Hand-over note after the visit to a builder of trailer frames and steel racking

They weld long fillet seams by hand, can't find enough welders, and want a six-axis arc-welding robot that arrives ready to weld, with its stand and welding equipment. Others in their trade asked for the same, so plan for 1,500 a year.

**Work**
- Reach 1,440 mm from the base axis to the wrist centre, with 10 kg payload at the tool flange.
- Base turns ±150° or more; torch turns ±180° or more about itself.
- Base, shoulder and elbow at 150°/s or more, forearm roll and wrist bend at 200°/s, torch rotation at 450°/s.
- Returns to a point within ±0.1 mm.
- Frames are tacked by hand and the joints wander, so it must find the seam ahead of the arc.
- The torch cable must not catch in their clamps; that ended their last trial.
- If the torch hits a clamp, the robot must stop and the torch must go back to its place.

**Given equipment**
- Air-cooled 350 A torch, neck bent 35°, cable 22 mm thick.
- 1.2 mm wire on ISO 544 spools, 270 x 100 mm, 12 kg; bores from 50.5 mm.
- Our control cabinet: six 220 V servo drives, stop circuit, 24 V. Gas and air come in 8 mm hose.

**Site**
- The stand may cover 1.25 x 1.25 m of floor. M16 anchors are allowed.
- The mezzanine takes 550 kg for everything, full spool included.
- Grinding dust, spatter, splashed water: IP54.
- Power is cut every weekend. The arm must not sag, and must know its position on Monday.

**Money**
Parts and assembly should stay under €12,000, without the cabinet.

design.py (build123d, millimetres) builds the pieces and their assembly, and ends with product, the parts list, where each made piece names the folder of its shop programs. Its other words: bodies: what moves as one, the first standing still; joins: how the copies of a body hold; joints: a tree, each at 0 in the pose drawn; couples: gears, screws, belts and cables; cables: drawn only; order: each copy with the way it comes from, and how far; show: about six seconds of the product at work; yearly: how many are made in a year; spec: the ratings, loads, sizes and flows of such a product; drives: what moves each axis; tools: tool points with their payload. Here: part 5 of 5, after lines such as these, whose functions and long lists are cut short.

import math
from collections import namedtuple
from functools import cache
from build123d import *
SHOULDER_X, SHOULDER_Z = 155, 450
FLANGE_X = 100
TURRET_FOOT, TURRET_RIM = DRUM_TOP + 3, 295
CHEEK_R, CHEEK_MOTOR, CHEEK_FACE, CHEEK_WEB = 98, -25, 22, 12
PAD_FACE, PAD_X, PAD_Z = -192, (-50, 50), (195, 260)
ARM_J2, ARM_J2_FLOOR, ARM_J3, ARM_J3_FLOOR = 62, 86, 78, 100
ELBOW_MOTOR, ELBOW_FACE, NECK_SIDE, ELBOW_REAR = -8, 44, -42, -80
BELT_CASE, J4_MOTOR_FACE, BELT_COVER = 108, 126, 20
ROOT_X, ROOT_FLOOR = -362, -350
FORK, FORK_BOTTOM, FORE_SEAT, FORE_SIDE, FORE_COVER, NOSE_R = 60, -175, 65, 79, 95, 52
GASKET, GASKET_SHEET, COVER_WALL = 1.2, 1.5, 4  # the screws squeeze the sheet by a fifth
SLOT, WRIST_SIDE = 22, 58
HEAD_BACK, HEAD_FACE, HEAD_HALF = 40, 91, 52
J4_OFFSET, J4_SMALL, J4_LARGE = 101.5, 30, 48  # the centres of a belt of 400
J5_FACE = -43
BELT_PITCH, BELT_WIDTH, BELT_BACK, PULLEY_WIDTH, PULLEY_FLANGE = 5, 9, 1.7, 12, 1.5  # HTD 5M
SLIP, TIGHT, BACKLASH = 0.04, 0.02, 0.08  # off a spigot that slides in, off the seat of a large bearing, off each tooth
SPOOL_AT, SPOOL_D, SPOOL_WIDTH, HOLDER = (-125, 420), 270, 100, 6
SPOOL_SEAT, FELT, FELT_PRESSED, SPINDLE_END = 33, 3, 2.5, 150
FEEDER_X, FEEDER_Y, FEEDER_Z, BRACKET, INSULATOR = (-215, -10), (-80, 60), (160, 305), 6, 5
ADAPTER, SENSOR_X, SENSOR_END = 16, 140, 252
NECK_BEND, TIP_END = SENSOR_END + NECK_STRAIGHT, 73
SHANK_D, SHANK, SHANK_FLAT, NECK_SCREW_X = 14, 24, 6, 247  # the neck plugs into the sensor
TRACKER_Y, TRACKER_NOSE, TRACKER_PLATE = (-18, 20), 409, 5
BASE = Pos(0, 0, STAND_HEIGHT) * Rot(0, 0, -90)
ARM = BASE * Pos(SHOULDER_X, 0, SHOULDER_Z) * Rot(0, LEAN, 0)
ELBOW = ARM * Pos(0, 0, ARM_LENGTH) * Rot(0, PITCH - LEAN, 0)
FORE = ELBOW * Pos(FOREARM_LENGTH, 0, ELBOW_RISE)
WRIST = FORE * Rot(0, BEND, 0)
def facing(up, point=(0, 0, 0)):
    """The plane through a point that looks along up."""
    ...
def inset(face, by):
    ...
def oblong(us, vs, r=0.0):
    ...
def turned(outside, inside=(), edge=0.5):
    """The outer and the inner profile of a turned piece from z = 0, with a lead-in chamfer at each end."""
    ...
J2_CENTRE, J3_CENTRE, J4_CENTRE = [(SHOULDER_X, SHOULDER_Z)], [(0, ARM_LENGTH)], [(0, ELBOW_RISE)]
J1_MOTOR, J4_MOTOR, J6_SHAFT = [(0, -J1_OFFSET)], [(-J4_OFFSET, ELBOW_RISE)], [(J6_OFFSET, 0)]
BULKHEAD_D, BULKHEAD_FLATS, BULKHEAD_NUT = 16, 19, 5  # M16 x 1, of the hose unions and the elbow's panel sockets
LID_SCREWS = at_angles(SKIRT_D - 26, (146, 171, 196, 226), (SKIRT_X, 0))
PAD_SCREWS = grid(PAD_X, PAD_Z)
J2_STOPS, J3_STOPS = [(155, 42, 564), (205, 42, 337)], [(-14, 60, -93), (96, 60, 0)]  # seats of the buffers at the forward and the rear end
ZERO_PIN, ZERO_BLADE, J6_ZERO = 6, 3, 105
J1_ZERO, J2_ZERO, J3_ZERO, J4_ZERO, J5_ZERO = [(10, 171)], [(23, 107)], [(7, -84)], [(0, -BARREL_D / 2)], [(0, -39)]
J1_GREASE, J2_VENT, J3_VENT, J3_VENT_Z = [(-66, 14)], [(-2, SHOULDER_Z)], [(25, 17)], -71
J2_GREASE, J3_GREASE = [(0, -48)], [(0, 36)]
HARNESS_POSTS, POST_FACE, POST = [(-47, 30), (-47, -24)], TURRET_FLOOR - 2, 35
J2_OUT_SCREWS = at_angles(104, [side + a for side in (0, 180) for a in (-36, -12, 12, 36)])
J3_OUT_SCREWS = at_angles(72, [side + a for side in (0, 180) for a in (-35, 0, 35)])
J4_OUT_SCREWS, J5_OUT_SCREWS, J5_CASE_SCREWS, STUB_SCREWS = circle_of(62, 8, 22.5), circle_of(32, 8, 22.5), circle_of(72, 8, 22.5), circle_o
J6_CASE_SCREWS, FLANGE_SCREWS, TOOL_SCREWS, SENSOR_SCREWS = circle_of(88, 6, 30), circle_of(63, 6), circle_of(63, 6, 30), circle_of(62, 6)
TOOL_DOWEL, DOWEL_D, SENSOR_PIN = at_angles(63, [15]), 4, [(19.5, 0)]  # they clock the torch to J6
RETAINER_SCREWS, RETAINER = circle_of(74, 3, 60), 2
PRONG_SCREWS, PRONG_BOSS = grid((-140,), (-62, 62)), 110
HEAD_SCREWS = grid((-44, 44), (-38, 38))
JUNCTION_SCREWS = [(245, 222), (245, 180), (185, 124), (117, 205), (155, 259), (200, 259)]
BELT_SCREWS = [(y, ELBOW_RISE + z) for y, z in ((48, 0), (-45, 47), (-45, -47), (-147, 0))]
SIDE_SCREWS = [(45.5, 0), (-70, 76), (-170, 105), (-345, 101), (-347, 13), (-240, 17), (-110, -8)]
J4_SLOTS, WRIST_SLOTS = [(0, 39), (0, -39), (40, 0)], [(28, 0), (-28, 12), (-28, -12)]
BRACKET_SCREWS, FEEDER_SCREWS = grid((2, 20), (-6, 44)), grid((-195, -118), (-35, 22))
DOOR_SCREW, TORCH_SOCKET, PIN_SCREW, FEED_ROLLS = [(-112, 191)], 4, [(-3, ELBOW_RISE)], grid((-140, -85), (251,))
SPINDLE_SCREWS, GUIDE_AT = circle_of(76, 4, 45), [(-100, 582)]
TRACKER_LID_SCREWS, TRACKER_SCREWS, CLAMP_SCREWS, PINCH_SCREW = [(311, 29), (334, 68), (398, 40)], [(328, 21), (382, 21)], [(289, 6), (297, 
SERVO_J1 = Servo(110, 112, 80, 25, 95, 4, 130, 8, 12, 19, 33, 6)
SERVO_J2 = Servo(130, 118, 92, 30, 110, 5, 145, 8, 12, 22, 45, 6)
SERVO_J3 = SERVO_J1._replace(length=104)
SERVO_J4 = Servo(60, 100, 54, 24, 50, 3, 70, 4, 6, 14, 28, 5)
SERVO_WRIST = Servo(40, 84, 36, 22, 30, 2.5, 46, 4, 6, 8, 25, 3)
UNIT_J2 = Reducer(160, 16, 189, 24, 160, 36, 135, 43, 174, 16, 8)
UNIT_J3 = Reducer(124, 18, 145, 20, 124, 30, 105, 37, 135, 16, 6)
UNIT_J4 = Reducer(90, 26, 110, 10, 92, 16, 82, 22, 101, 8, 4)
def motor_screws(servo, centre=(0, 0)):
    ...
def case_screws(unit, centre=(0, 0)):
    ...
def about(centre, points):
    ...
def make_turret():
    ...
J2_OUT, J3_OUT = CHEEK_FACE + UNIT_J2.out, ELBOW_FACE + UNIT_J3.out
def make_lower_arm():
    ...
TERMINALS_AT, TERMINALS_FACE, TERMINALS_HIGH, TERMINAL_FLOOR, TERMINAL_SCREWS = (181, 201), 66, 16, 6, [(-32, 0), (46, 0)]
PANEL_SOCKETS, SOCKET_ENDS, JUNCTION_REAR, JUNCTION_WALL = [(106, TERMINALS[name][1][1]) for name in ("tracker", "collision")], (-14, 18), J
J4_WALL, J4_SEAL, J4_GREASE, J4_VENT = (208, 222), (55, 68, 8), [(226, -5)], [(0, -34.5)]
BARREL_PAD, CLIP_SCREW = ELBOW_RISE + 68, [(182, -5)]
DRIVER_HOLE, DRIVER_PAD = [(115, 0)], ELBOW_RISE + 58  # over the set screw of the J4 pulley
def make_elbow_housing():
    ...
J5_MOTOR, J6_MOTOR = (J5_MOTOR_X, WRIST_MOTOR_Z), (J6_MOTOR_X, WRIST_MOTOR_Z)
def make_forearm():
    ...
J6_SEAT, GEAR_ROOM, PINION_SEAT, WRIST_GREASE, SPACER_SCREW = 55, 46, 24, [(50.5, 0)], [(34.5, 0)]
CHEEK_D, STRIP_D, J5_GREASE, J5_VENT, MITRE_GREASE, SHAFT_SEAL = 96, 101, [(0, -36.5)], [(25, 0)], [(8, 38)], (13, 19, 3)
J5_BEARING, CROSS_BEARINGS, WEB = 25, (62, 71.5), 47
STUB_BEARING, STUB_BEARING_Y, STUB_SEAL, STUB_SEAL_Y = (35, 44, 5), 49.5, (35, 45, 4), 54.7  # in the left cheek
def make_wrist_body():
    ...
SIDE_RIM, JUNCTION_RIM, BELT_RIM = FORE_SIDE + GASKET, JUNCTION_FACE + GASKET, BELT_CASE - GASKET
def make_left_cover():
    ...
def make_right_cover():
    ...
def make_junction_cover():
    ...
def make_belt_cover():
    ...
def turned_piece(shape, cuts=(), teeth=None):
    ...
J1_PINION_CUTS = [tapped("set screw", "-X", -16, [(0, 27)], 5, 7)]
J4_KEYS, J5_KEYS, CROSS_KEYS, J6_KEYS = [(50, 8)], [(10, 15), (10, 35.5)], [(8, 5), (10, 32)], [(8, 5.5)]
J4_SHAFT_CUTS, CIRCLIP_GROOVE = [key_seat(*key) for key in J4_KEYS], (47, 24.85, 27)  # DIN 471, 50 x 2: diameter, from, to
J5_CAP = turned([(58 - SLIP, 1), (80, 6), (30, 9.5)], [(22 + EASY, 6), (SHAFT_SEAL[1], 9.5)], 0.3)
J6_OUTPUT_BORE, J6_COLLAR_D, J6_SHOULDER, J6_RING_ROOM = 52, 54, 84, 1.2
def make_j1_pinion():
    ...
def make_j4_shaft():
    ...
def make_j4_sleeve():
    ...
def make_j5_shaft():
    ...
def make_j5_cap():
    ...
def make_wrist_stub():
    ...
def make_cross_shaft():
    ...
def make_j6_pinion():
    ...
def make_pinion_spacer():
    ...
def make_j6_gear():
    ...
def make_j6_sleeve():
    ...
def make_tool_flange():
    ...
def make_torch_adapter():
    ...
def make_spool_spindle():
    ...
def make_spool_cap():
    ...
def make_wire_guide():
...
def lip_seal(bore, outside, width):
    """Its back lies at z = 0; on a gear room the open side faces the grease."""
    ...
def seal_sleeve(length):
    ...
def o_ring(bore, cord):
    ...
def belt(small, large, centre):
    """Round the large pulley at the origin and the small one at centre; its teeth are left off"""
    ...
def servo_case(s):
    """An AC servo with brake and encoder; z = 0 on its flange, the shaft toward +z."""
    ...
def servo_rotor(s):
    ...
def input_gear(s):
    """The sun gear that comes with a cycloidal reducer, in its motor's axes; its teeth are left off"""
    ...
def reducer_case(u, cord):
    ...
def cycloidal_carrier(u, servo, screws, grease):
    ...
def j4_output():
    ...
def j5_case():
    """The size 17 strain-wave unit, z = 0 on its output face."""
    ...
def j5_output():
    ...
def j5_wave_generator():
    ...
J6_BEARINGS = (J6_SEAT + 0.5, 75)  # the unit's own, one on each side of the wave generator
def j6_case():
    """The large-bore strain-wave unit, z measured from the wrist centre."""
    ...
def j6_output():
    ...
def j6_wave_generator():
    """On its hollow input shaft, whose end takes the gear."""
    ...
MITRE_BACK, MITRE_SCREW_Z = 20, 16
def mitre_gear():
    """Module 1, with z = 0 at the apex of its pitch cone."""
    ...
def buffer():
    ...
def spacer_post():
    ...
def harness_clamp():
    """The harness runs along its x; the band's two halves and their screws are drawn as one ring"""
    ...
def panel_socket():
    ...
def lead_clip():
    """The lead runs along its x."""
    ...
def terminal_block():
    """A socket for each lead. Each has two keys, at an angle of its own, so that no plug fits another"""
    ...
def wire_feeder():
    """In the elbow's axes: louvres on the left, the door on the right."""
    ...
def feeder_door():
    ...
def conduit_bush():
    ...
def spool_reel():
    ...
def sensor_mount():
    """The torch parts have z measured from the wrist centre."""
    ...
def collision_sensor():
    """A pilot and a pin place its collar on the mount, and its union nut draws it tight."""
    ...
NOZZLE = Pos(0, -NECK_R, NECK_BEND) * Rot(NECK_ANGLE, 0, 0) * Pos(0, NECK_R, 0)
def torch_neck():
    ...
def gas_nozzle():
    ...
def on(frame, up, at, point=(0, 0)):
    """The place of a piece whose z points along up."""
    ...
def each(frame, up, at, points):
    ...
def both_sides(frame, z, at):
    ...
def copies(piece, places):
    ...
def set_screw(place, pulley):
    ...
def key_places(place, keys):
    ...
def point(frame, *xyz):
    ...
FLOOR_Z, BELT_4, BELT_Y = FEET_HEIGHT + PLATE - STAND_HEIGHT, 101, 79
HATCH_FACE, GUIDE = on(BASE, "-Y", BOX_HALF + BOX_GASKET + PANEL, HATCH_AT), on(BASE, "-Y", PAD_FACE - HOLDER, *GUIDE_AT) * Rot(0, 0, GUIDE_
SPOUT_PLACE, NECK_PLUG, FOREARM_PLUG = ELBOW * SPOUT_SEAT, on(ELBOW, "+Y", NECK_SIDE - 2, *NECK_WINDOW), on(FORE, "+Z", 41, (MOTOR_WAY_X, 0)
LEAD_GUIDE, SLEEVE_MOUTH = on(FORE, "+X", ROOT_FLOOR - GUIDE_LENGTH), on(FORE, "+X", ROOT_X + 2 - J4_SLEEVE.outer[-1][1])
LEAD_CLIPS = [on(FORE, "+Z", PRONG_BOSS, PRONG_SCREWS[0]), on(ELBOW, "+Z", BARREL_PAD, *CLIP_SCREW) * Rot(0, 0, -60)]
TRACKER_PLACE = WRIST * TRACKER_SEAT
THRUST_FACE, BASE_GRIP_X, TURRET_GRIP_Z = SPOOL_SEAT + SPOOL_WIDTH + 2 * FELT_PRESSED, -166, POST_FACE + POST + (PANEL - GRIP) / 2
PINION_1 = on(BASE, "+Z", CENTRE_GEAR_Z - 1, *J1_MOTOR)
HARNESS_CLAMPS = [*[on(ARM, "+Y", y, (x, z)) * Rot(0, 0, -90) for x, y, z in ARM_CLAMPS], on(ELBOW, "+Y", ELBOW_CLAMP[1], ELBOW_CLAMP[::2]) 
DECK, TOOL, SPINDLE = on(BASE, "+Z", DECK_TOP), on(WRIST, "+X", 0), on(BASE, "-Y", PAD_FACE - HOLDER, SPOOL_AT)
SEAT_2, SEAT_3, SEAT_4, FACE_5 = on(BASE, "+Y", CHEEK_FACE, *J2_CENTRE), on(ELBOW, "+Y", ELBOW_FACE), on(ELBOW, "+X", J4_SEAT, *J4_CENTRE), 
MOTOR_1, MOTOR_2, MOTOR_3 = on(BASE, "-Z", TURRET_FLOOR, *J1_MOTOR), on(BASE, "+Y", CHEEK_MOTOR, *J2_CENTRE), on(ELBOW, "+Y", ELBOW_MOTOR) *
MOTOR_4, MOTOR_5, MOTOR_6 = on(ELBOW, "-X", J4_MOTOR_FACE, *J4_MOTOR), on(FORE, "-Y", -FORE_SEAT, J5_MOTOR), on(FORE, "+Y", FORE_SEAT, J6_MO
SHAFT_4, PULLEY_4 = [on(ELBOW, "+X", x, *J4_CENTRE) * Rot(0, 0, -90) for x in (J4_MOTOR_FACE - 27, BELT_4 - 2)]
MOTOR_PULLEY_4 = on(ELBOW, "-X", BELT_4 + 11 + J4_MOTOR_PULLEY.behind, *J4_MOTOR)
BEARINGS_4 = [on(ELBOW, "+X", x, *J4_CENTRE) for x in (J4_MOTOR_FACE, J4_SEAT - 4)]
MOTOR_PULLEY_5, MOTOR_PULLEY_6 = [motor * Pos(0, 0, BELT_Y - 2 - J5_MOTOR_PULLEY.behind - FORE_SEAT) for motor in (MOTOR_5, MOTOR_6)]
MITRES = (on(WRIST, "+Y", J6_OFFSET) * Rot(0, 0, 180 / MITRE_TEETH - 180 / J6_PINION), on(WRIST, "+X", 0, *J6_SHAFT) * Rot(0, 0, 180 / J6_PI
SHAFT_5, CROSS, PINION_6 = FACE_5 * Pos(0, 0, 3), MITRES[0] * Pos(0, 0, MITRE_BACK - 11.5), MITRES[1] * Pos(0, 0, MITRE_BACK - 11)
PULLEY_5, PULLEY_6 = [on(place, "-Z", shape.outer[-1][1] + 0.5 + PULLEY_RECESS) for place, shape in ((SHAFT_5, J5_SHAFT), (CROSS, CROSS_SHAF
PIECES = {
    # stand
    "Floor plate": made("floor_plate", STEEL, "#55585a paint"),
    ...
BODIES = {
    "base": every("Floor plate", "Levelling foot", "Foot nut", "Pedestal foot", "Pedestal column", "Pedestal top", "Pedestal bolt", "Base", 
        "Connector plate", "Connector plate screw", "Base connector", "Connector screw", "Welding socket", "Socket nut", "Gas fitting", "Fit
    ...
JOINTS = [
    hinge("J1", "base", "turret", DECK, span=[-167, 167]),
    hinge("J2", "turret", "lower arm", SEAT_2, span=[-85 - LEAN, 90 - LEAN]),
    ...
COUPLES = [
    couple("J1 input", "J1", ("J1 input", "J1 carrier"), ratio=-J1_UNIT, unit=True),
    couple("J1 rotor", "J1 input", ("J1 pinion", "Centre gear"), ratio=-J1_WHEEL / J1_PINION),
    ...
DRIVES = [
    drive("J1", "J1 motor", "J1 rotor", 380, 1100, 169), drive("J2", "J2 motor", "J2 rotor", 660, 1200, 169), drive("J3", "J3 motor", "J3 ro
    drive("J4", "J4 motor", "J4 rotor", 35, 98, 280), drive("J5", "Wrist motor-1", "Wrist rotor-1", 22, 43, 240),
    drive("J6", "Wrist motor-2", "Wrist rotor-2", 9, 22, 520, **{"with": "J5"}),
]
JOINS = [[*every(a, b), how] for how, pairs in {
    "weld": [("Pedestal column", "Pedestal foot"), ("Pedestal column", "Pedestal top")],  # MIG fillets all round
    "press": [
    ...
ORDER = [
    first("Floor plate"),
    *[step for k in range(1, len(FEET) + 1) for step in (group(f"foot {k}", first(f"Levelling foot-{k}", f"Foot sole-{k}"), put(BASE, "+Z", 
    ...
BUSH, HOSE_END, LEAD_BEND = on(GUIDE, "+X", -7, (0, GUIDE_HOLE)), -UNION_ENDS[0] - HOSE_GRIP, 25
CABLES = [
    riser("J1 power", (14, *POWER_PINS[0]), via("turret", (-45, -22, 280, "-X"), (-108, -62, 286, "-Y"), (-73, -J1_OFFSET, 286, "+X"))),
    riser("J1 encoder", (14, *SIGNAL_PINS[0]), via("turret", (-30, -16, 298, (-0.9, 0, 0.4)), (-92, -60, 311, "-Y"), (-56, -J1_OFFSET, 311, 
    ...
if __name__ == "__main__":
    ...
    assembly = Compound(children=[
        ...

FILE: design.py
        BASE * make_turret(),  # Turret-1
        MOTOR_1 * servo_case(SERVO_J1),  # J1 motor-1
        MOTOR_1 * servo_rotor(SERVO_J1),  # J1 rotor-1
        *copies(screw(8, 25), each(MOTOR_1, "-Z", -SERVO_J1.flange, motor_screws(SERVO_J1))),  # J1 motor screw
        PINION_1 * make_j1_pinion(),  # J1 pinion-1
        on(MOTOR_1, "+Z", SERVO_J1.shaft) * ring(6.6, 22, 2),  # Pinion washer-1
        on(MOTOR_1, "+Z", SERVO_J1.shaft + 2) * screw(6, 14),  # Pinion screw-1
        on(PINION_1, "-X", -SERVO_J1.shaft_d / 2 - 6, *J1_PINION_CUTS[0].points) * screw(5, 6, "set"),  # Pinion set screw-1
        MOTOR_1 * Pos(0, 0, 0.8) * o_ring(SERVO_J1.pilot_d, 2),  # J1 motor O ring-1
        *copies(screw(6, 8, "set"), each(BASE, "+Z", TURRET_FOOT + 11, J1_GREASE)),  # J1 grease plug
        *copies(spacer_post(), each(BASE, "+Z", POST_FACE, HARNESS_POSTS)),  # Harness post
        on(BASE, "+Z", POST_FACE + POST) * make_harness_plate(),  # Harness plate-1
        *copies(screw(6, 12), each(BASE, "+Z", POST_FACE + POST + PANEL, HARNESS_POSTS)),  # Harness plate screw
        on(BASE, "+Z", TURRET_GRIP_Z) * make_turret_grip(),  # Turret grip-1
        on(BASE, "+Z", TURRET_RIM + 1) * make_turret_lid(),  # Turret lid-1
        *copies(screw(5, 10, "button"), each(BASE, "+Z", TURRET_RIM + 1 + LID, LID_SCREWS)),  # Turret lid screw
        SEAT_2 * reducer_case(UNIT_J2, 3),  # J2 case-1
        on(ARM, "+Y", CHEEK_FACE) * cycloidal_carrier(UNIT_J2, SERVO_J2, J2_OUT_SCREWS, J2_GREASE),  # J2 carrier-1
        MOTOR_2 * input_gear(SERVO_J2),  # J2 input-1
        SEAT_2 * Pos(0, 0, -7) * o_ring(155, 3),  # J2 O ring-1
        *copies(screw(8, 40), each(SEAT_2, "+Z", UNIT_J2.flange, case_screws(UNIT_J2))),  # J2 case screw
        MOTOR_2 * servo_case(SERVO_J2),  # J2 motor-1
        MOTOR_2 * servo_rotor(SERVO_J2),  # J2 rotor-1
        MOTOR_2 * Pos(0, 0, 0.8) * o_ring(SERVO_J2.pilot_d, 2),  # J2 motor O ring-1
        on(MOTOR_2, "+Z", SERVO_J2.shaft + 18) * screw(6, 30),  # J2 input screw-1
        *copies(screw(8, 25), each(MOTOR_2, "-Z", -SERVO_J2.flange, motor_screws(SERVO_J2))),  # J2 motor screw
        ARM * make_lower_arm(),  # Lower arm-1
        *copies(screw(10, 35), each(ARM, "+Y", ARM_J2_FLOOR - 2, J2_OUT_SCREWS)),  # J2 carrier screw
        on(ARM, "+Y", ARM_J2_FLOOR, *J2_GREASE) * screw(6, 8, "set"),  # J2 grease plug-1
        *copies(buffer(), [BASE * facing("-X", p).location for p in J2_STOPS]),  # J2 buffer
        on(BASE, "-X", SHOULDER_X - CHEEK_R + 0.5, *J2_VENT) * screw(6, 8, "set"),  # J2 vent plug-1
        *copies(o_ring(10, 1.5), (on(ARM, "+Y", J2_OUT + 0.6, *J2_GREASE), on(ARM, "+Y", J3_OUT + 0.6, *about(*J3_CENTRE, J3_GREASE)))),  # Grease O ring
        *copies(harness_clamp(), HARNESS_CLAMPS),  # Harness clamp
        SEAT_3 * reducer_case(UNIT_J3, 3),  # J3 case-1
        on(ARM, "+Y", ELBOW_FACE, *J3_CENTRE) * cycloidal_carrier(UNIT_J3, SERVO_J3, J3_OUT_SCREWS, J3_GREASE),  # J3 carrier-1
        MOTOR_3 * input_gear(SERVO_J3),  # J3 input-1
        SEAT_3 * Pos(0, 0, -7) * o_ring(119, 3),  # J3 O ring-1
        *copies(screw(6, 35), each(SEAT_3, "+Z", UNIT_J3.flange, case_screws(UNIT_J3))),  # J3 case screw
        MOTOR_3 * servo_case(SERVO_J3),  # J3 motor-1
        MOTOR_3 * servo_rotor(SERVO_J3),  # J3 rotor-1
        MOTOR_3 * Pos(0, 0, 0.8) * o_ring(SERVO_J3.pilot_d, 2),  # J3 motor O ring-1
        on(MOTOR_3, "+Z", SERVO_J3.shaft + 18) * screw(6, 30),  # J3 input screw-1
        *copies(screw(8, 25), each(MOTOR_3, "-Z", -SERVO_J3.flange, motor_screws(SERVO_J3))),  # J3 motor screw
        ELBOW * make_elbow_housing(),  # Elbow housing-1
        *copies(screw(10, 30), each(ARM, "+Y", ARM_J3_FLOOR - 2, about(*J3_CENTRE, J3_OUT_SCREWS))),  # J3 carrier screw
        on(ARM, "+Y", ARM_J3_FLOOR, *about(*J3_CENTRE, J3_GREASE)) * screw(6, 8, "set"),  # J3 grease plug-1
        *copies(buffer(), [ELBOW * facing(up, p).location for up, p in zip(("-X", "+Z"), J3_STOPS)]),  # J3 buffer
        on(ELBOW, "-Z", J3_VENT_Z, *J3_VENT) * screw(6, 8, "set"),  # J3 vent plug-1
        SEAT_4 * reducer_case(UNIT_J4, 2),  # J4 case-1
        SEAT_4 * j4_output(),  # J4 output-1
        SEAT_4 * Pos(0, 0, -22) * ring(52, 71, 12),  # J4 wave generator-1
        SEAT_4 * Pos(0, 0, -7) * o_ring(87, 2),  # J4 O ring-1
        *copies(screw(4, 20), each(SEAT_4, "+Z", UNIT_J4.flange, case_screws(UNIT_J4))),  # J4 case screw
        SHAFT_4 * make_j4_shaft(),  # J4 shaft-1
        *copies(parallel_key(), key_places(SHAFT_4, J4_KEYS)),  # J4 key
        *copies(inner_ring(50, 65, 7), BEARINGS_4),  # J4 bearing inner
        *copies(outer_ring(50, 65, 7), BEARINGS_4),  # J4 bearing outer
        SHAFT_4 * Pos(0, 0, CIRCLIP_GROOVE[2] - 2) * circlip(),  # J4 circlip-1
        on(ELBOW, "+X", J4_MOTOR_FACE - RETAINER, *J4_CENTRE) * make_j4_retainer(),  # J4 retainer-1
        *copies(screw(3, 8), each(ELBOW, "-X", J4_MOTOR_FACE - RETAINER, about(*J4_CENTRE, RETAINER_SCREWS))),  # Retainer screw
        on(SEAT_4, "-Z", 8) * lip_seal(50, 58, 4),  # J4 shaft seal-1
        on(ELBOW, "+X", J4_WALL[1] - J4_SEAL[2], *J4_CENTRE) * lip_seal(*J4_SEAL),  # J4 grease seal-1
        on(ELBOW, "+Z", BARREL_PAD, *J4_GREASE) * screw(6, 8, "set"),  # J4 grease plug-1
        on(FORE, "+X", ROOT_X + 0.6, *J4_VENT) * o_ring(7, 1.5),  # J4 vent O ring-1
        on(FORE, "+X", ROOT_FLOOR, *J4_VENT) * screw(6, 8, "set"),  # J4 vent plug-1
        on(ELBOW, "+Z", DRIVER_PAD, *DRIVER_HOLE) * screw(8, 8, "set"),  # Access plug-1
        PULLEY_4 * make_j4_pulley(),  # J4 pulley-1
        set_screw(PULLEY_4, J4_PULLEY) * screw(4, 6, "set"),  # J4 pulley screw-1
        MOTOR_PULLEY_4 * make_j4_motor_pulley(),  # J4 motor pulley-1
        set_screw(MOTOR_PULLEY_4, J4_MOTOR_PULLEY) * screw(4, 6, "set"),  # J4 motor pulley screw-1
        on(ELBOW, "+X", BELT_4, *J4_CENTRE) * belt(J4_MOTOR_PULLEY, J4_PULLEY, (-J4_OFFSET, 0)),  # J4 belt-1
        MOTOR_4 * servo_case(SERVO_J4),  # J4 motor-1
        MOTOR_4 * servo_rotor(SERVO_J4),  # J4 rotor-1
        MOTOR_4 * make_j4_motor_plate(),  # J4 motor plate-1
        MOTOR_4 * Pos(0, 0, -GASKET) * make_j4_plate_gasket(),  # J4 plate gasket-1
        *copies(screw(4, 10), each(MOTOR_4, "-Z", -SERVO_J4.flange, motor_screws(SERVO_J4))),  # J4 motor screw
        *copies(screw(4, 12), each(MOTOR_4, "+Z", MOTOR_PLATE, J4_SLOTS)),  # J4 plate screw
        on(ELBOW, "+X", BELT_RIM) * make_belt_gasket(),  # Belt gasket-1
        on(ELBOW, "+X", BELT_CASE - BELT_COVER, *J4_CENTRE) * lip_seal(42, 52, 4),  # Belt cover seal-1
        ELBOW * make_belt_cover(),  # Belt cover-1

        *copies(screw(4, 16), each(ELBOW, "-X", BELT_RIM - 8, BELT_SCREWS)),  # Belt cover screw
        on(ELBOW, "+Y", TERMINALS_FACE, TERMINALS_AT) * terminal_block(),  # Terminal block-1
        *copies(screw(4, 10), each(ELBOW, "+Y", TERMINALS_FACE + 4, about(TERMINALS_AT, TERMINAL_SCREWS))),  # Terminal screw
        *copies(panel_socket(), each(ELBOW, "-X", JUNCTION_REAR, PANEL_SOCKETS)),  # Panel socket
        *copies(nut(BULKHEAD_D, BULKHEAD_FLATS, BULKHEAD_NUT), each(ELBOW, "+X", JUNCTION_REAR + JUNCTION_WALL, PANEL_SOCKETS)),  # Panel socket nut
        NECK_PLUG * make_neck_grommet(),  # Neck grommet-1
        SPOUT_PLACE * make_spout_grommet(),  # Spout grommet-1
        on(ELBOW, "-Y", JUNCTION_RIM) * make_junction_gasket(),  # Junction gasket-1
        ELBOW * make_junction_cover(),  # Junction cover-1
        *copies(screw(4, 20), each(ELBOW, "+Y", JUNCTION_RIM + 12, JUNCTION_SCREWS)),  # Junction screw
        on(FORE, "-X", ROOT_X + 2) * make_j4_sleeve(),  # J4 sleeve-1
        FORE * make_forearm(),  # Forearm-1
        *copies(screw(5, 20), each(FORE, "+X", ROOT_FLOOR, J4_OUT_SCREWS)),  # Forearm screw
        FOREARM_PLUG * make_forearm_grommet(),  # Forearm grommet-1
        LEAD_GUIDE * make_lead_guide(),  # Lead guide-1
        SLEEVE_MOUTH * Pos(0, 0, -2) * turned_piece(turned([(42, 2), (38, 12)], [(36, 12)], 0.3)),  # Sleeve bush-1
        *copies(lead_clip(), LEAD_CLIPS),  # Lead clip
        *copies(screw(5, 8, "button"), [LEAD_CLIPS[0] * Pos(0, 0, CLIP), on(FORE, "+Z", PRONG_BOSS, PRONG_SCREWS[1])]),  # Prong screw
        LEAD_CLIPS[1] * Pos(0, 0, CLIP) * screw(5, 8, "button"),  # Clip screw-1
        on(FORE, "+Y", FORE_SEAT + 2, *J5_ZERO) * round_part(-6, [(ZERO_PIN + 0.08, 0), (9, 1.5)]),  # Zero plug-1
        *copies(servo_case(SERVO_WRIST), (MOTOR_5, MOTOR_6)),  # Wrist motor
        *copies(servo_rotor(SERVO_WRIST), (MOTOR_5, MOTOR_6)),  # Wrist rotor
        *copies(make_wrist_motor_plate(), (MOTOR_5, MOTOR_6)),  # Wrist motor plate
        *copies(screw(4, 10), each(MOTOR_5, "-Z", -SERVO_WRIST.flange, motor_screws(SERVO_WRIST))),  # J5 motor screw
        *copies(screw(4, 12), each(MOTOR_5, "+Z", MOTOR_PLATE, WRIST_SLOTS)),  # J5 plate screw
        *copies(screw(4, 10), each(MOTOR_6, "-Z", -SERVO_WRIST.flange, motor_screws(SERVO_WRIST))),  # J6 motor screw
        *copies(screw(4, 12), each(MOTOR_6, "+Z", MOTOR_PLATE, WRIST_SLOTS)),  # J6 plate screw
        PULLEY_6 * make_small_pulley(),  # Small pulley-1
        PULLEY_5 * make_large_pulley(),  # Large pulley-1
        on(PULLEY_6, "-Z", PULLEY_RECESS - 1) * screw(4, 8, "button"),  # Small pulley screw-1
        on(PULLEY_5, "-Z", PULLEY_RECESS - 1) * screw(4, 8, "button"),  # Large pulley screw-1
        *copies(ring(4.3, 12, 1), [on(p, "-Z", PULLEY_RECESS) for p in (PULLEY_5, PULLEY_6)]),  # Pulley washer
        on(PULLEY_6, "+Z", PULLEY_WIDTH) * ring(10, 13, 0.5),  # Pulley shim-1
        MOTOR_PULLEY_5 * make_j5_motor_pulley(),  # J5 motor pulley-1
        MOTOR_PULLEY_6 * make_j6_motor_pulley(),  # J6 motor pulley-1
        *copies(screw(3, 6, "set"), [set_screw(MOTOR_PULLEY_5, J5_MOTOR_PULLEY), set_screw(MOTOR_PULLEY_6, J6_MOTOR_PULLEY)]),  # Motor pulley screw
        on(FORE, "-Y", -BELT_Y) * belt(J5_MOTOR_PULLEY, LARGE_PULLEY, J5_MOTOR),  # J5 belt-1
        on(FORE, "-Y", BELT_Y + BELT_WIDTH) * belt(J6_MOTOR_PULLEY, SMALL_PULLEY, J6_MOTOR),  # J6 belt-1
        *copies(make_cover_gasket(), (on(FORE, "-Y", -FORE_SIDE), on(FORE, "-Y", SIDE_RIM))),  # Cover gasket
        FORE * make_right_cover(),  # Right cover-1
        FORE * make_left_cover(),  # Left cover-1
        *copies(screw(4, 12), each(FORE, "-Y", -SIDE_RIM - 4.5, SIDE_SCREWS)),  # Right cover screw
        *copies(screw(4, 12), each(FORE, "+Y", SIDE_RIM + 4.5, SIDE_SCREWS)),  # Left cover screw
        FACE_5 * j5_case(),  # J5 case-1
        on(WRIST, "-Y", J5_FACE) * j5_output(),  # J5 output-1
        FACE_5 * j5_wave_generator(),  # J5 wave generator-1
        *copies(screw(5, 16), each(WRIST, "-Y", J5_FACE - 5, J5_OUT_SCREWS)),  # J5 output screw
        SHAFT_5 * make_j5_shaft(),  # J5 shaft-1
        *copies(parallel_key(), key_places(SHAFT_5, J5_KEYS)),  # J5 key
        on(FACE_5, "-X", -9, (0, 13.5)) * screw(3, 4, "set"),  # J5 shaft screw-1
        FACE_5 * Pos(0, 0, J5_BEARING) * make_j5_cap(),  # J5 cap-1
        FACE_5 * Pos(0, 0, 25.4) * o_ring(62, 1.5),  # J5 O ring-1
        on(FACE_5, "-Z", J5_BEARING + J5_CAP.outer[-1][1]) * lip_seal(*SHAFT_SEAL),  # J5 shaft seal-1
        FACE_5 * Pos(0, 0, J5_BEARING + 6) * seal_sleeve(4),  # J5 seal sleeve-1
        on(WRIST, "+Z", STRIP_D / 2 - 0.1, *J5_GREASE) * screw(6, 8, "set"),  # J5 grease plug-1
        on(FACE_5, "+Z", J5_BEARING + 6, *J5_VENT) * screw(5, 6, "set"),  # J5 vent plug-1
        FACE_5 * Pos(0, 0, J5_BEARING) * inner_ring(10, 22, 6),  # J5 input bearing inner-1
        FACE_5 * Pos(0, 0, J5_BEARING) * outer_ring(10, 22, 6),  # J5 input bearing outer-1
        SHAFT_5 * inner_ring(8, 16, 5),  # J5 pilot bearing inner-1
        SHAFT_5 * outer_ring(8, 16, 5),  # J5 pilot bearing outer-1
        *copies(screw(3, 14), each(FACE_5, "+Z", 31, J5_CASE_SCREWS)),  # J5 case screw
        on(WRIST, "+Y", 1 - WRIST_SIDE) * lip_seal(64, 76, 6),  # J5 seal-1
        WRIST * make_wrist_body(),  # Wrist body-1
        on(FORE, "+Y", FORE_SEAT - 15) * make_wrist_stub(),  # Wrist stub-1
        *copies(screw(3, 10), each(FORE, "+Y", FORE_SEAT + 5, STUB_SCREWS)),  # Stub screw
        on(FORE, "+Y", STUB_BEARING_Y) * inner_ring(*STUB_BEARING),  # Stub bearing inner-1
        on(FORE, "+Y", STUB_BEARING_Y) * outer_ring(*STUB_BEARING),  # Stub bearing outer-1
        on(WRIST, "-Y", STUB_SEAL_Y + STUB_SEAL[2]) * lip_seal(*STUB_SEAL),  # Stub seal-1
        CROSS * make_cross_shaft(),  # Cross shaft-1
        *copies(parallel_key(), key_places(CROSS, CROSS_KEYS)),  # Cross key
        *copies(inner_ring(10, 22, 6), [on(FORE, "+Y", y) for y in CROSS_BEARINGS]),  # Cross bearing inner
        *copies(outer_ring(10, 22, 6), [on(FORE, "+Y", y) for y in CROSS_BEARINGS]),  # Cross bearing outer
        on(FORE, "-Y", CROSS_BEARINGS[1] - 0.2) * lip_seal(*SHAFT_SEAL),  # Cross shaft seal-1
        on(FORE, "+Y", CROSS_BEARINGS[0] + 6) * seal_sleeve(3.5),  # Cross seal sleeve-1
        *copies(screw(6, 8, "set"), both_sides(WRIST, CHEEK_D / 2 - 1.3, *MITRE_GREASE)),  # Mitre grease plug
        *copies(mitre_gear(), MITRES),  # Mitre gear
        *copies(screw(3, 4, "set"), [on(p, "-X", -8, (0, MITRE_SCREW_Z)) for p in MITRES]),  # Mitre screw
        PINION_6 * make_j6_pinion(),  # J6 pinion-1
        *copies(parallel_key(), key_places(PINION_6, J6_KEYS)),  # Pinion key
        *copies(inner_ring(10, 26, 8), [on(WRIST, "+X", x, *J6_SHAFT) for x in (PINION_SEAT, GEAR_ROOM - 9)]),  # Pinion bearing inner
        *copies(outer_ring(10, 26, 8), [on(WRIST, "+X", x, *J6_SHAFT) for x in (PINION_SEAT, GEAR_ROOM - 9)]),  # Pinion bearing outer
        on(WRIST, "+X", PINION_SEAT + 8, *J6_SHAFT) * make_pinion_spacer(),  # Pinion spacer-1
        on(WRIST, "+Y", WRIST_SIDE - 0.05, *SPACER_SCREW) * screw(4, 4, "set"),  # Spacer screw-1
        on(WRIST, "+X", GEAR_ROOM + 1) * make_j6_gear(),  # J6 gear-1
        TOOL * j6_case(),  # J6 case-1
        TOOL * j6_output(),  # J6 output-1
        TOOL * j6_wave_generator(),  # J6 wave generator-1
        *copies(inner_ring(50, 62, 6), [on(WRIST, "+X", x) for x in J6_BEARINGS]),  # J6 input bearing inner
        *copies(outer_ring(50, 62, 6), [on(WRIST, "+X", x) for x in J6_BEARINGS]),  # J6 input bearing outer
        on(WRIST, "+X", HEAD_BACK) * make_j6_sleeve(),  # J6 sleeve-1
        on(WRIST, "+X", HEAD_FACE - J6_RING_ROOM / 2) * o_ring(50, 1.5),  # J6 O ring-1
        on(WRIST, "+X", HEAD_BACK - 1) * turned_piece(turned([(44, 16)], [(36, 16)], 1.2)),  # Hose bush-1
        on(WRIST, "+X", GEAR_ROOM - 4) * lip_seal(46, 53, 4),  # Sleeve seal-1
        on(WRIST, "+X", HEAD_FACE) * make_wrist_plate(),  # Wrist plate-1
        on(WRIST, "-X", HEAD_FACE + WRIST_PLATE) * lip_seal(72, 78, 4),  # Flange seal-1
        *copies(screw(5, 16, "sunk"), each(WRIST, "+X", HEAD_FACE + WRIST_PLATE - 0.15, HEAD_SCREWS)),  # Wrist plate screw
        *copies(screw(3, 10, "sunk"), each(WRIST, "+X", HEAD_FACE + WRIST_PLATE - 0.09, J6_CASE_SCREWS)),  # J6 case screw
        *copies(screw(6, 8, "set"), both_sides(WRIST, HEAD_HALF, *WRIST_GREASE)),  # Wrist grease plug
        on(WRIST, "+X", HEAD_FACE) * make_tool_flange(),  # Tool flange-1
        *copies(screw(3, 12), each(WRIST, "+X", HEAD_FACE + 5, FLANGE_SCREWS)),  # Flange screw
        on(WRIST, "+X", HEAD_FACE - 6, *TOOL_DOWEL) * dowel(DOWEL_D, 20),  # Flange dowel-1
        on(WRIST, "+X", FLANGE_X) * make_torch_adapter(),  # Torch adapter-1
        *copies(screw(4, 16), each(WRIST, "+X", FLANGE_X + 9, TOOL_SCREWS)),  # Adapter screw
        on(WRIST, "+X", FLANGE_X + ADAPTER - 7, *TOOL_DOWEL) * dowel(DOWEL_D, 12),  # Adapter dowel-1
        TOOL * sensor_mount(),  # Sensor mount-1
        *copies(screw(4, 14), each(WRIST, "+X", FLANGE_X + ADAPTER + 6, SENSOR_SCREWS)),  # Sensor screw
        TOOL * collision_sensor(),  # Collision sensor-1
        TOOL * round_part(SENSOR_X + 0.5, [(73, 162.5)], [(50, SENSOR_X + 16), (41, 162.5)]),  # Union nut-1
        on(WRIST, "+X", 163) * ring(70, 74, 10),  # Sensor ring-1
        TOOL * torch_neck(),  # Torch neck-1
        on(TOOL, "-X", -SHANK_D / 2 - 8, (0, NECK_SCREW_X)) * screw(5, 8, "set"),  # Neck screw-1
        TOOL * NOZZLE * round_part(36, [(6, 44), (8, 68), (5, TIP_END)], [(1.4, TIP_END)]),  # Contact tip-1
        TOOL * NOZZLE * gas_nozzle(),  # Gas nozzle-1
        WRIST * make_tracker_clamp(),  # Tracker clamp-1
        on(WRIST, "-Y", -14, *PINCH_SCREW) * screw(4, 25),  # Pinch screw-1
        on(WRIST, "-Y", TRACKER_Y[1] + TRACKER_PLATE) * make_tracker_bracket(),  # Tracker bracket-1
        *copies(screw(4, 12), each(WRIST, "+Y", TRACKER_Y[1] + TRACKER_PLATE, CLAMP_SCREWS)),  # Tracker bracket screw
        TRACKER_PLACE * make_tracker_case(),  # Tracker case-1
        *copies(screw(4, 12), each(TRACKER_PLACE, "+Y", TRACKER_Y[1] + TRACKER_PLATE, TRACKER_SCREWS)),  # Tracker screw
        on(TRACKER_PLACE, "-Y", TRACKER_Y[0]) * make_tracker_lid(),  # Tracker lid-1
        *copies(screw(3, 8, "button"), each(TRACKER_PLACE, "-Y", TRACKER_Y[0] - 2, TRACKER_LID_SCREWS)),  # Tracker lid screw
        on(TRACKER_PLACE * LASER, "-X", -3) * round_part(0, [(LASER_D - 0.1, LASER_BORE - 3)]),  # Line laser-1
        on(TRACKER_PLACE, "-X", TRACKER_NOSE - 3, *CAMERA_AT) * round_part(0, [(11.9, 45)]),  # Tracker camera-1
        on(TRACKER_PLACE, "+X", TRACKER_NOSE - 2) * plate(inset(oblong(*WINDOW, 3.5), 0.2), 2),  # Tracker window-1
        on(TRACKER_PLACE, "+X", TRACKER_NOSE) * make_window_guard(),  # Window guard-1
        *copies(screw(3, 6, "button"), each(TRACKER_PLACE, "+X", TRACKER_NOSE + GUARD, GUARD_SCREWS)),  # Guard screw
        on(TRACKER_PLACE, "-X", 304, *TRACKER_PLUG) * round_part(-10, [(10, 0), (15, 20)]),  # Tracker plug-1
        on(ELBOW, "-Y", BRACKET_Y) * make_feeder_bracket(),  # Feeder bracket-1
        *copies(screw(8, 16), each(ELBOW, "-X", ELBOW_REAR - BRACKET, BRACKET_SCREWS)),  # Feeder bracket screw
        on(ELBOW, "+Z", FEEDER_Z[0] - INSULATOR) * make_feeder_insulator(),  # Feeder insulator-1
        ELBOW * wire_feeder(),  # Wire feeder-1
        ELBOW * feeder_door(),  # Feeder door-1
        *copies(ring(6.6, 36, 8), each(ELBOW, "-Y", FEEDER_Y[0] + 14, FEED_ROLLS)),  # Feed roll
        *copies(screw(6, 16, "button"), each(ELBOW, "-Y", FEEDER_Y[0] + 6, FEED_ROLLS)),  # Feed roll screw
        on(ELBOW, "-Y", FEEDER_Y[0] - 2, *DOOR_SCREW) * screw(6, 25),  # Door screw-1
        *copies(round_part(-1.5, [(14, 0), (8, 5.5)], [(6.2, 5.5)]), each(ELBOW, "+Z", FEEDER_Z[0] - INSULATOR - BRACKET, FEEDER_SCREWS)),  # Feeder bush
        *copies(screw(6, 20), each(ELBOW, "-Z", FEEDER_Z[0] - INSULATOR - BRACKET - 1.5, FEEDER_SCREWS)),  # Feeder screw
        on(ELBOW, "+X", TORCH_SOCKET, *J4_CENTRE) * round_part(-28, [(16 - SLIP, 0), (32, 32)]),  # Torch plug-1
        on(ELBOW, "-Y", SLIP / 2 - 20, *PIN_SCREW) * screw(6, 12, "set"),  # Torch plug screw-1
        on(BASE, "-Y", PAD_FACE) * make_spool_holder(),  # Spool holder-1
        *copies(screw(10, 20), each(BASE, "-Y", PAD_FACE - HOLDER, PAD_SCREWS)),  # Holder screw
        BUSH * conduit_bush(),  # Conduit bush-1
        GUIDE * make_wire_guide(),  # Wire guide-1
        on(BASE, "+Y", PAD_FACE, *GUIDE_AT) * screw(8, 16),  # Guide screw-1
        SPINDLE * make_spool_spindle(),  # Spool spindle-1
        *copies(screw(6, 14), each(SPINDLE, "+Z", 8, SPINDLE_SCREWS)),  # Spindle screw
        *copies(make_drag_washer(), [SPINDLE * Pos(0, 0, z) for z in (SPOOL_SEAT, THRUST_FACE - FELT)]),  # Drag washer
        SPINDLE * Pos(0, 0, SPOOL_SEAT + FELT_PRESSED) * spool_reel(),  # Spool reel-1
        SPINDLE * Pos(0, 0, SPOOL_SEAT + FELT_PRESSED + 5) * ring(110, 215, SPOOL_WIDTH - 10),  # Welding wire-1
        SPINDLE * Pos(0, 0, THRUST_FACE) * ring(52, 65, 2),  # Thrust washer-1
        SPINDLE * Pos(0, 0, THRUST_FACE + 2) * ring(53, 62, SPINDLE_END - THRUST_FACE - 2),  # Spool spring-1
        SPINDLE * Pos(0, 0, SPINDLE_END) * make_spool_cap(),  # Spool cap-1
        SPINDLE * Pos(0, 0, SPINDLE_END + 10) * screw(10, 30),  # Spool cap screw-1
    ])

product = {
    "name": "Six-axis arc-welding robot",
    "yearly": 1500,
    "pieces": PIECES,
    "bodies": BODIES,
    "joins": JOINS,
    "joints": JOINTS,
    "couples": COUPLES,
    "drives": DRIVES,
    "tools": [{"on": "Tool flange-1", "at": point(WRIST, FLANGE_X, 0, 0), "payload_kg": 10}],
    "cables": CABLES,
    "order": ORDER,
    "show": [
        {"move": {"J1": -28, "J2": 42, "J3": -22, "J4": 30, "J5": -35, "J6": -110}, "seconds": 1.5},
        {"move": {"J1": 0, "J2": 36, "J3": -14, "J4": 0, "J5": -40, "J6": 0, "spool": 60}, "seconds": 1.5, "steady": True},
        {"move": {"J1": 28, "J2": 42, "J3": -22, "J4": -30, "J5": -35, "J6": 110, "spool": 120}, "seconds": 1.5, "steady": True},
        {"move": {"J1": 0, "J2": 0, "J3": 0, "J4": 0, "J5": 0, "J6": 0}, "seconds": 1.5},
    ],
    "spec": {
        "grams": 170000 + 295000 + 29000, "ip": 54,
        "flows": [{"of": "argon", "bar": 0.2, "in": point(WRIST, SENSOR_X + 15, 0, 0), "out": point(TOOL * NOZZLE, 5.5, 0, 71), "bore": 2}],
    },
}
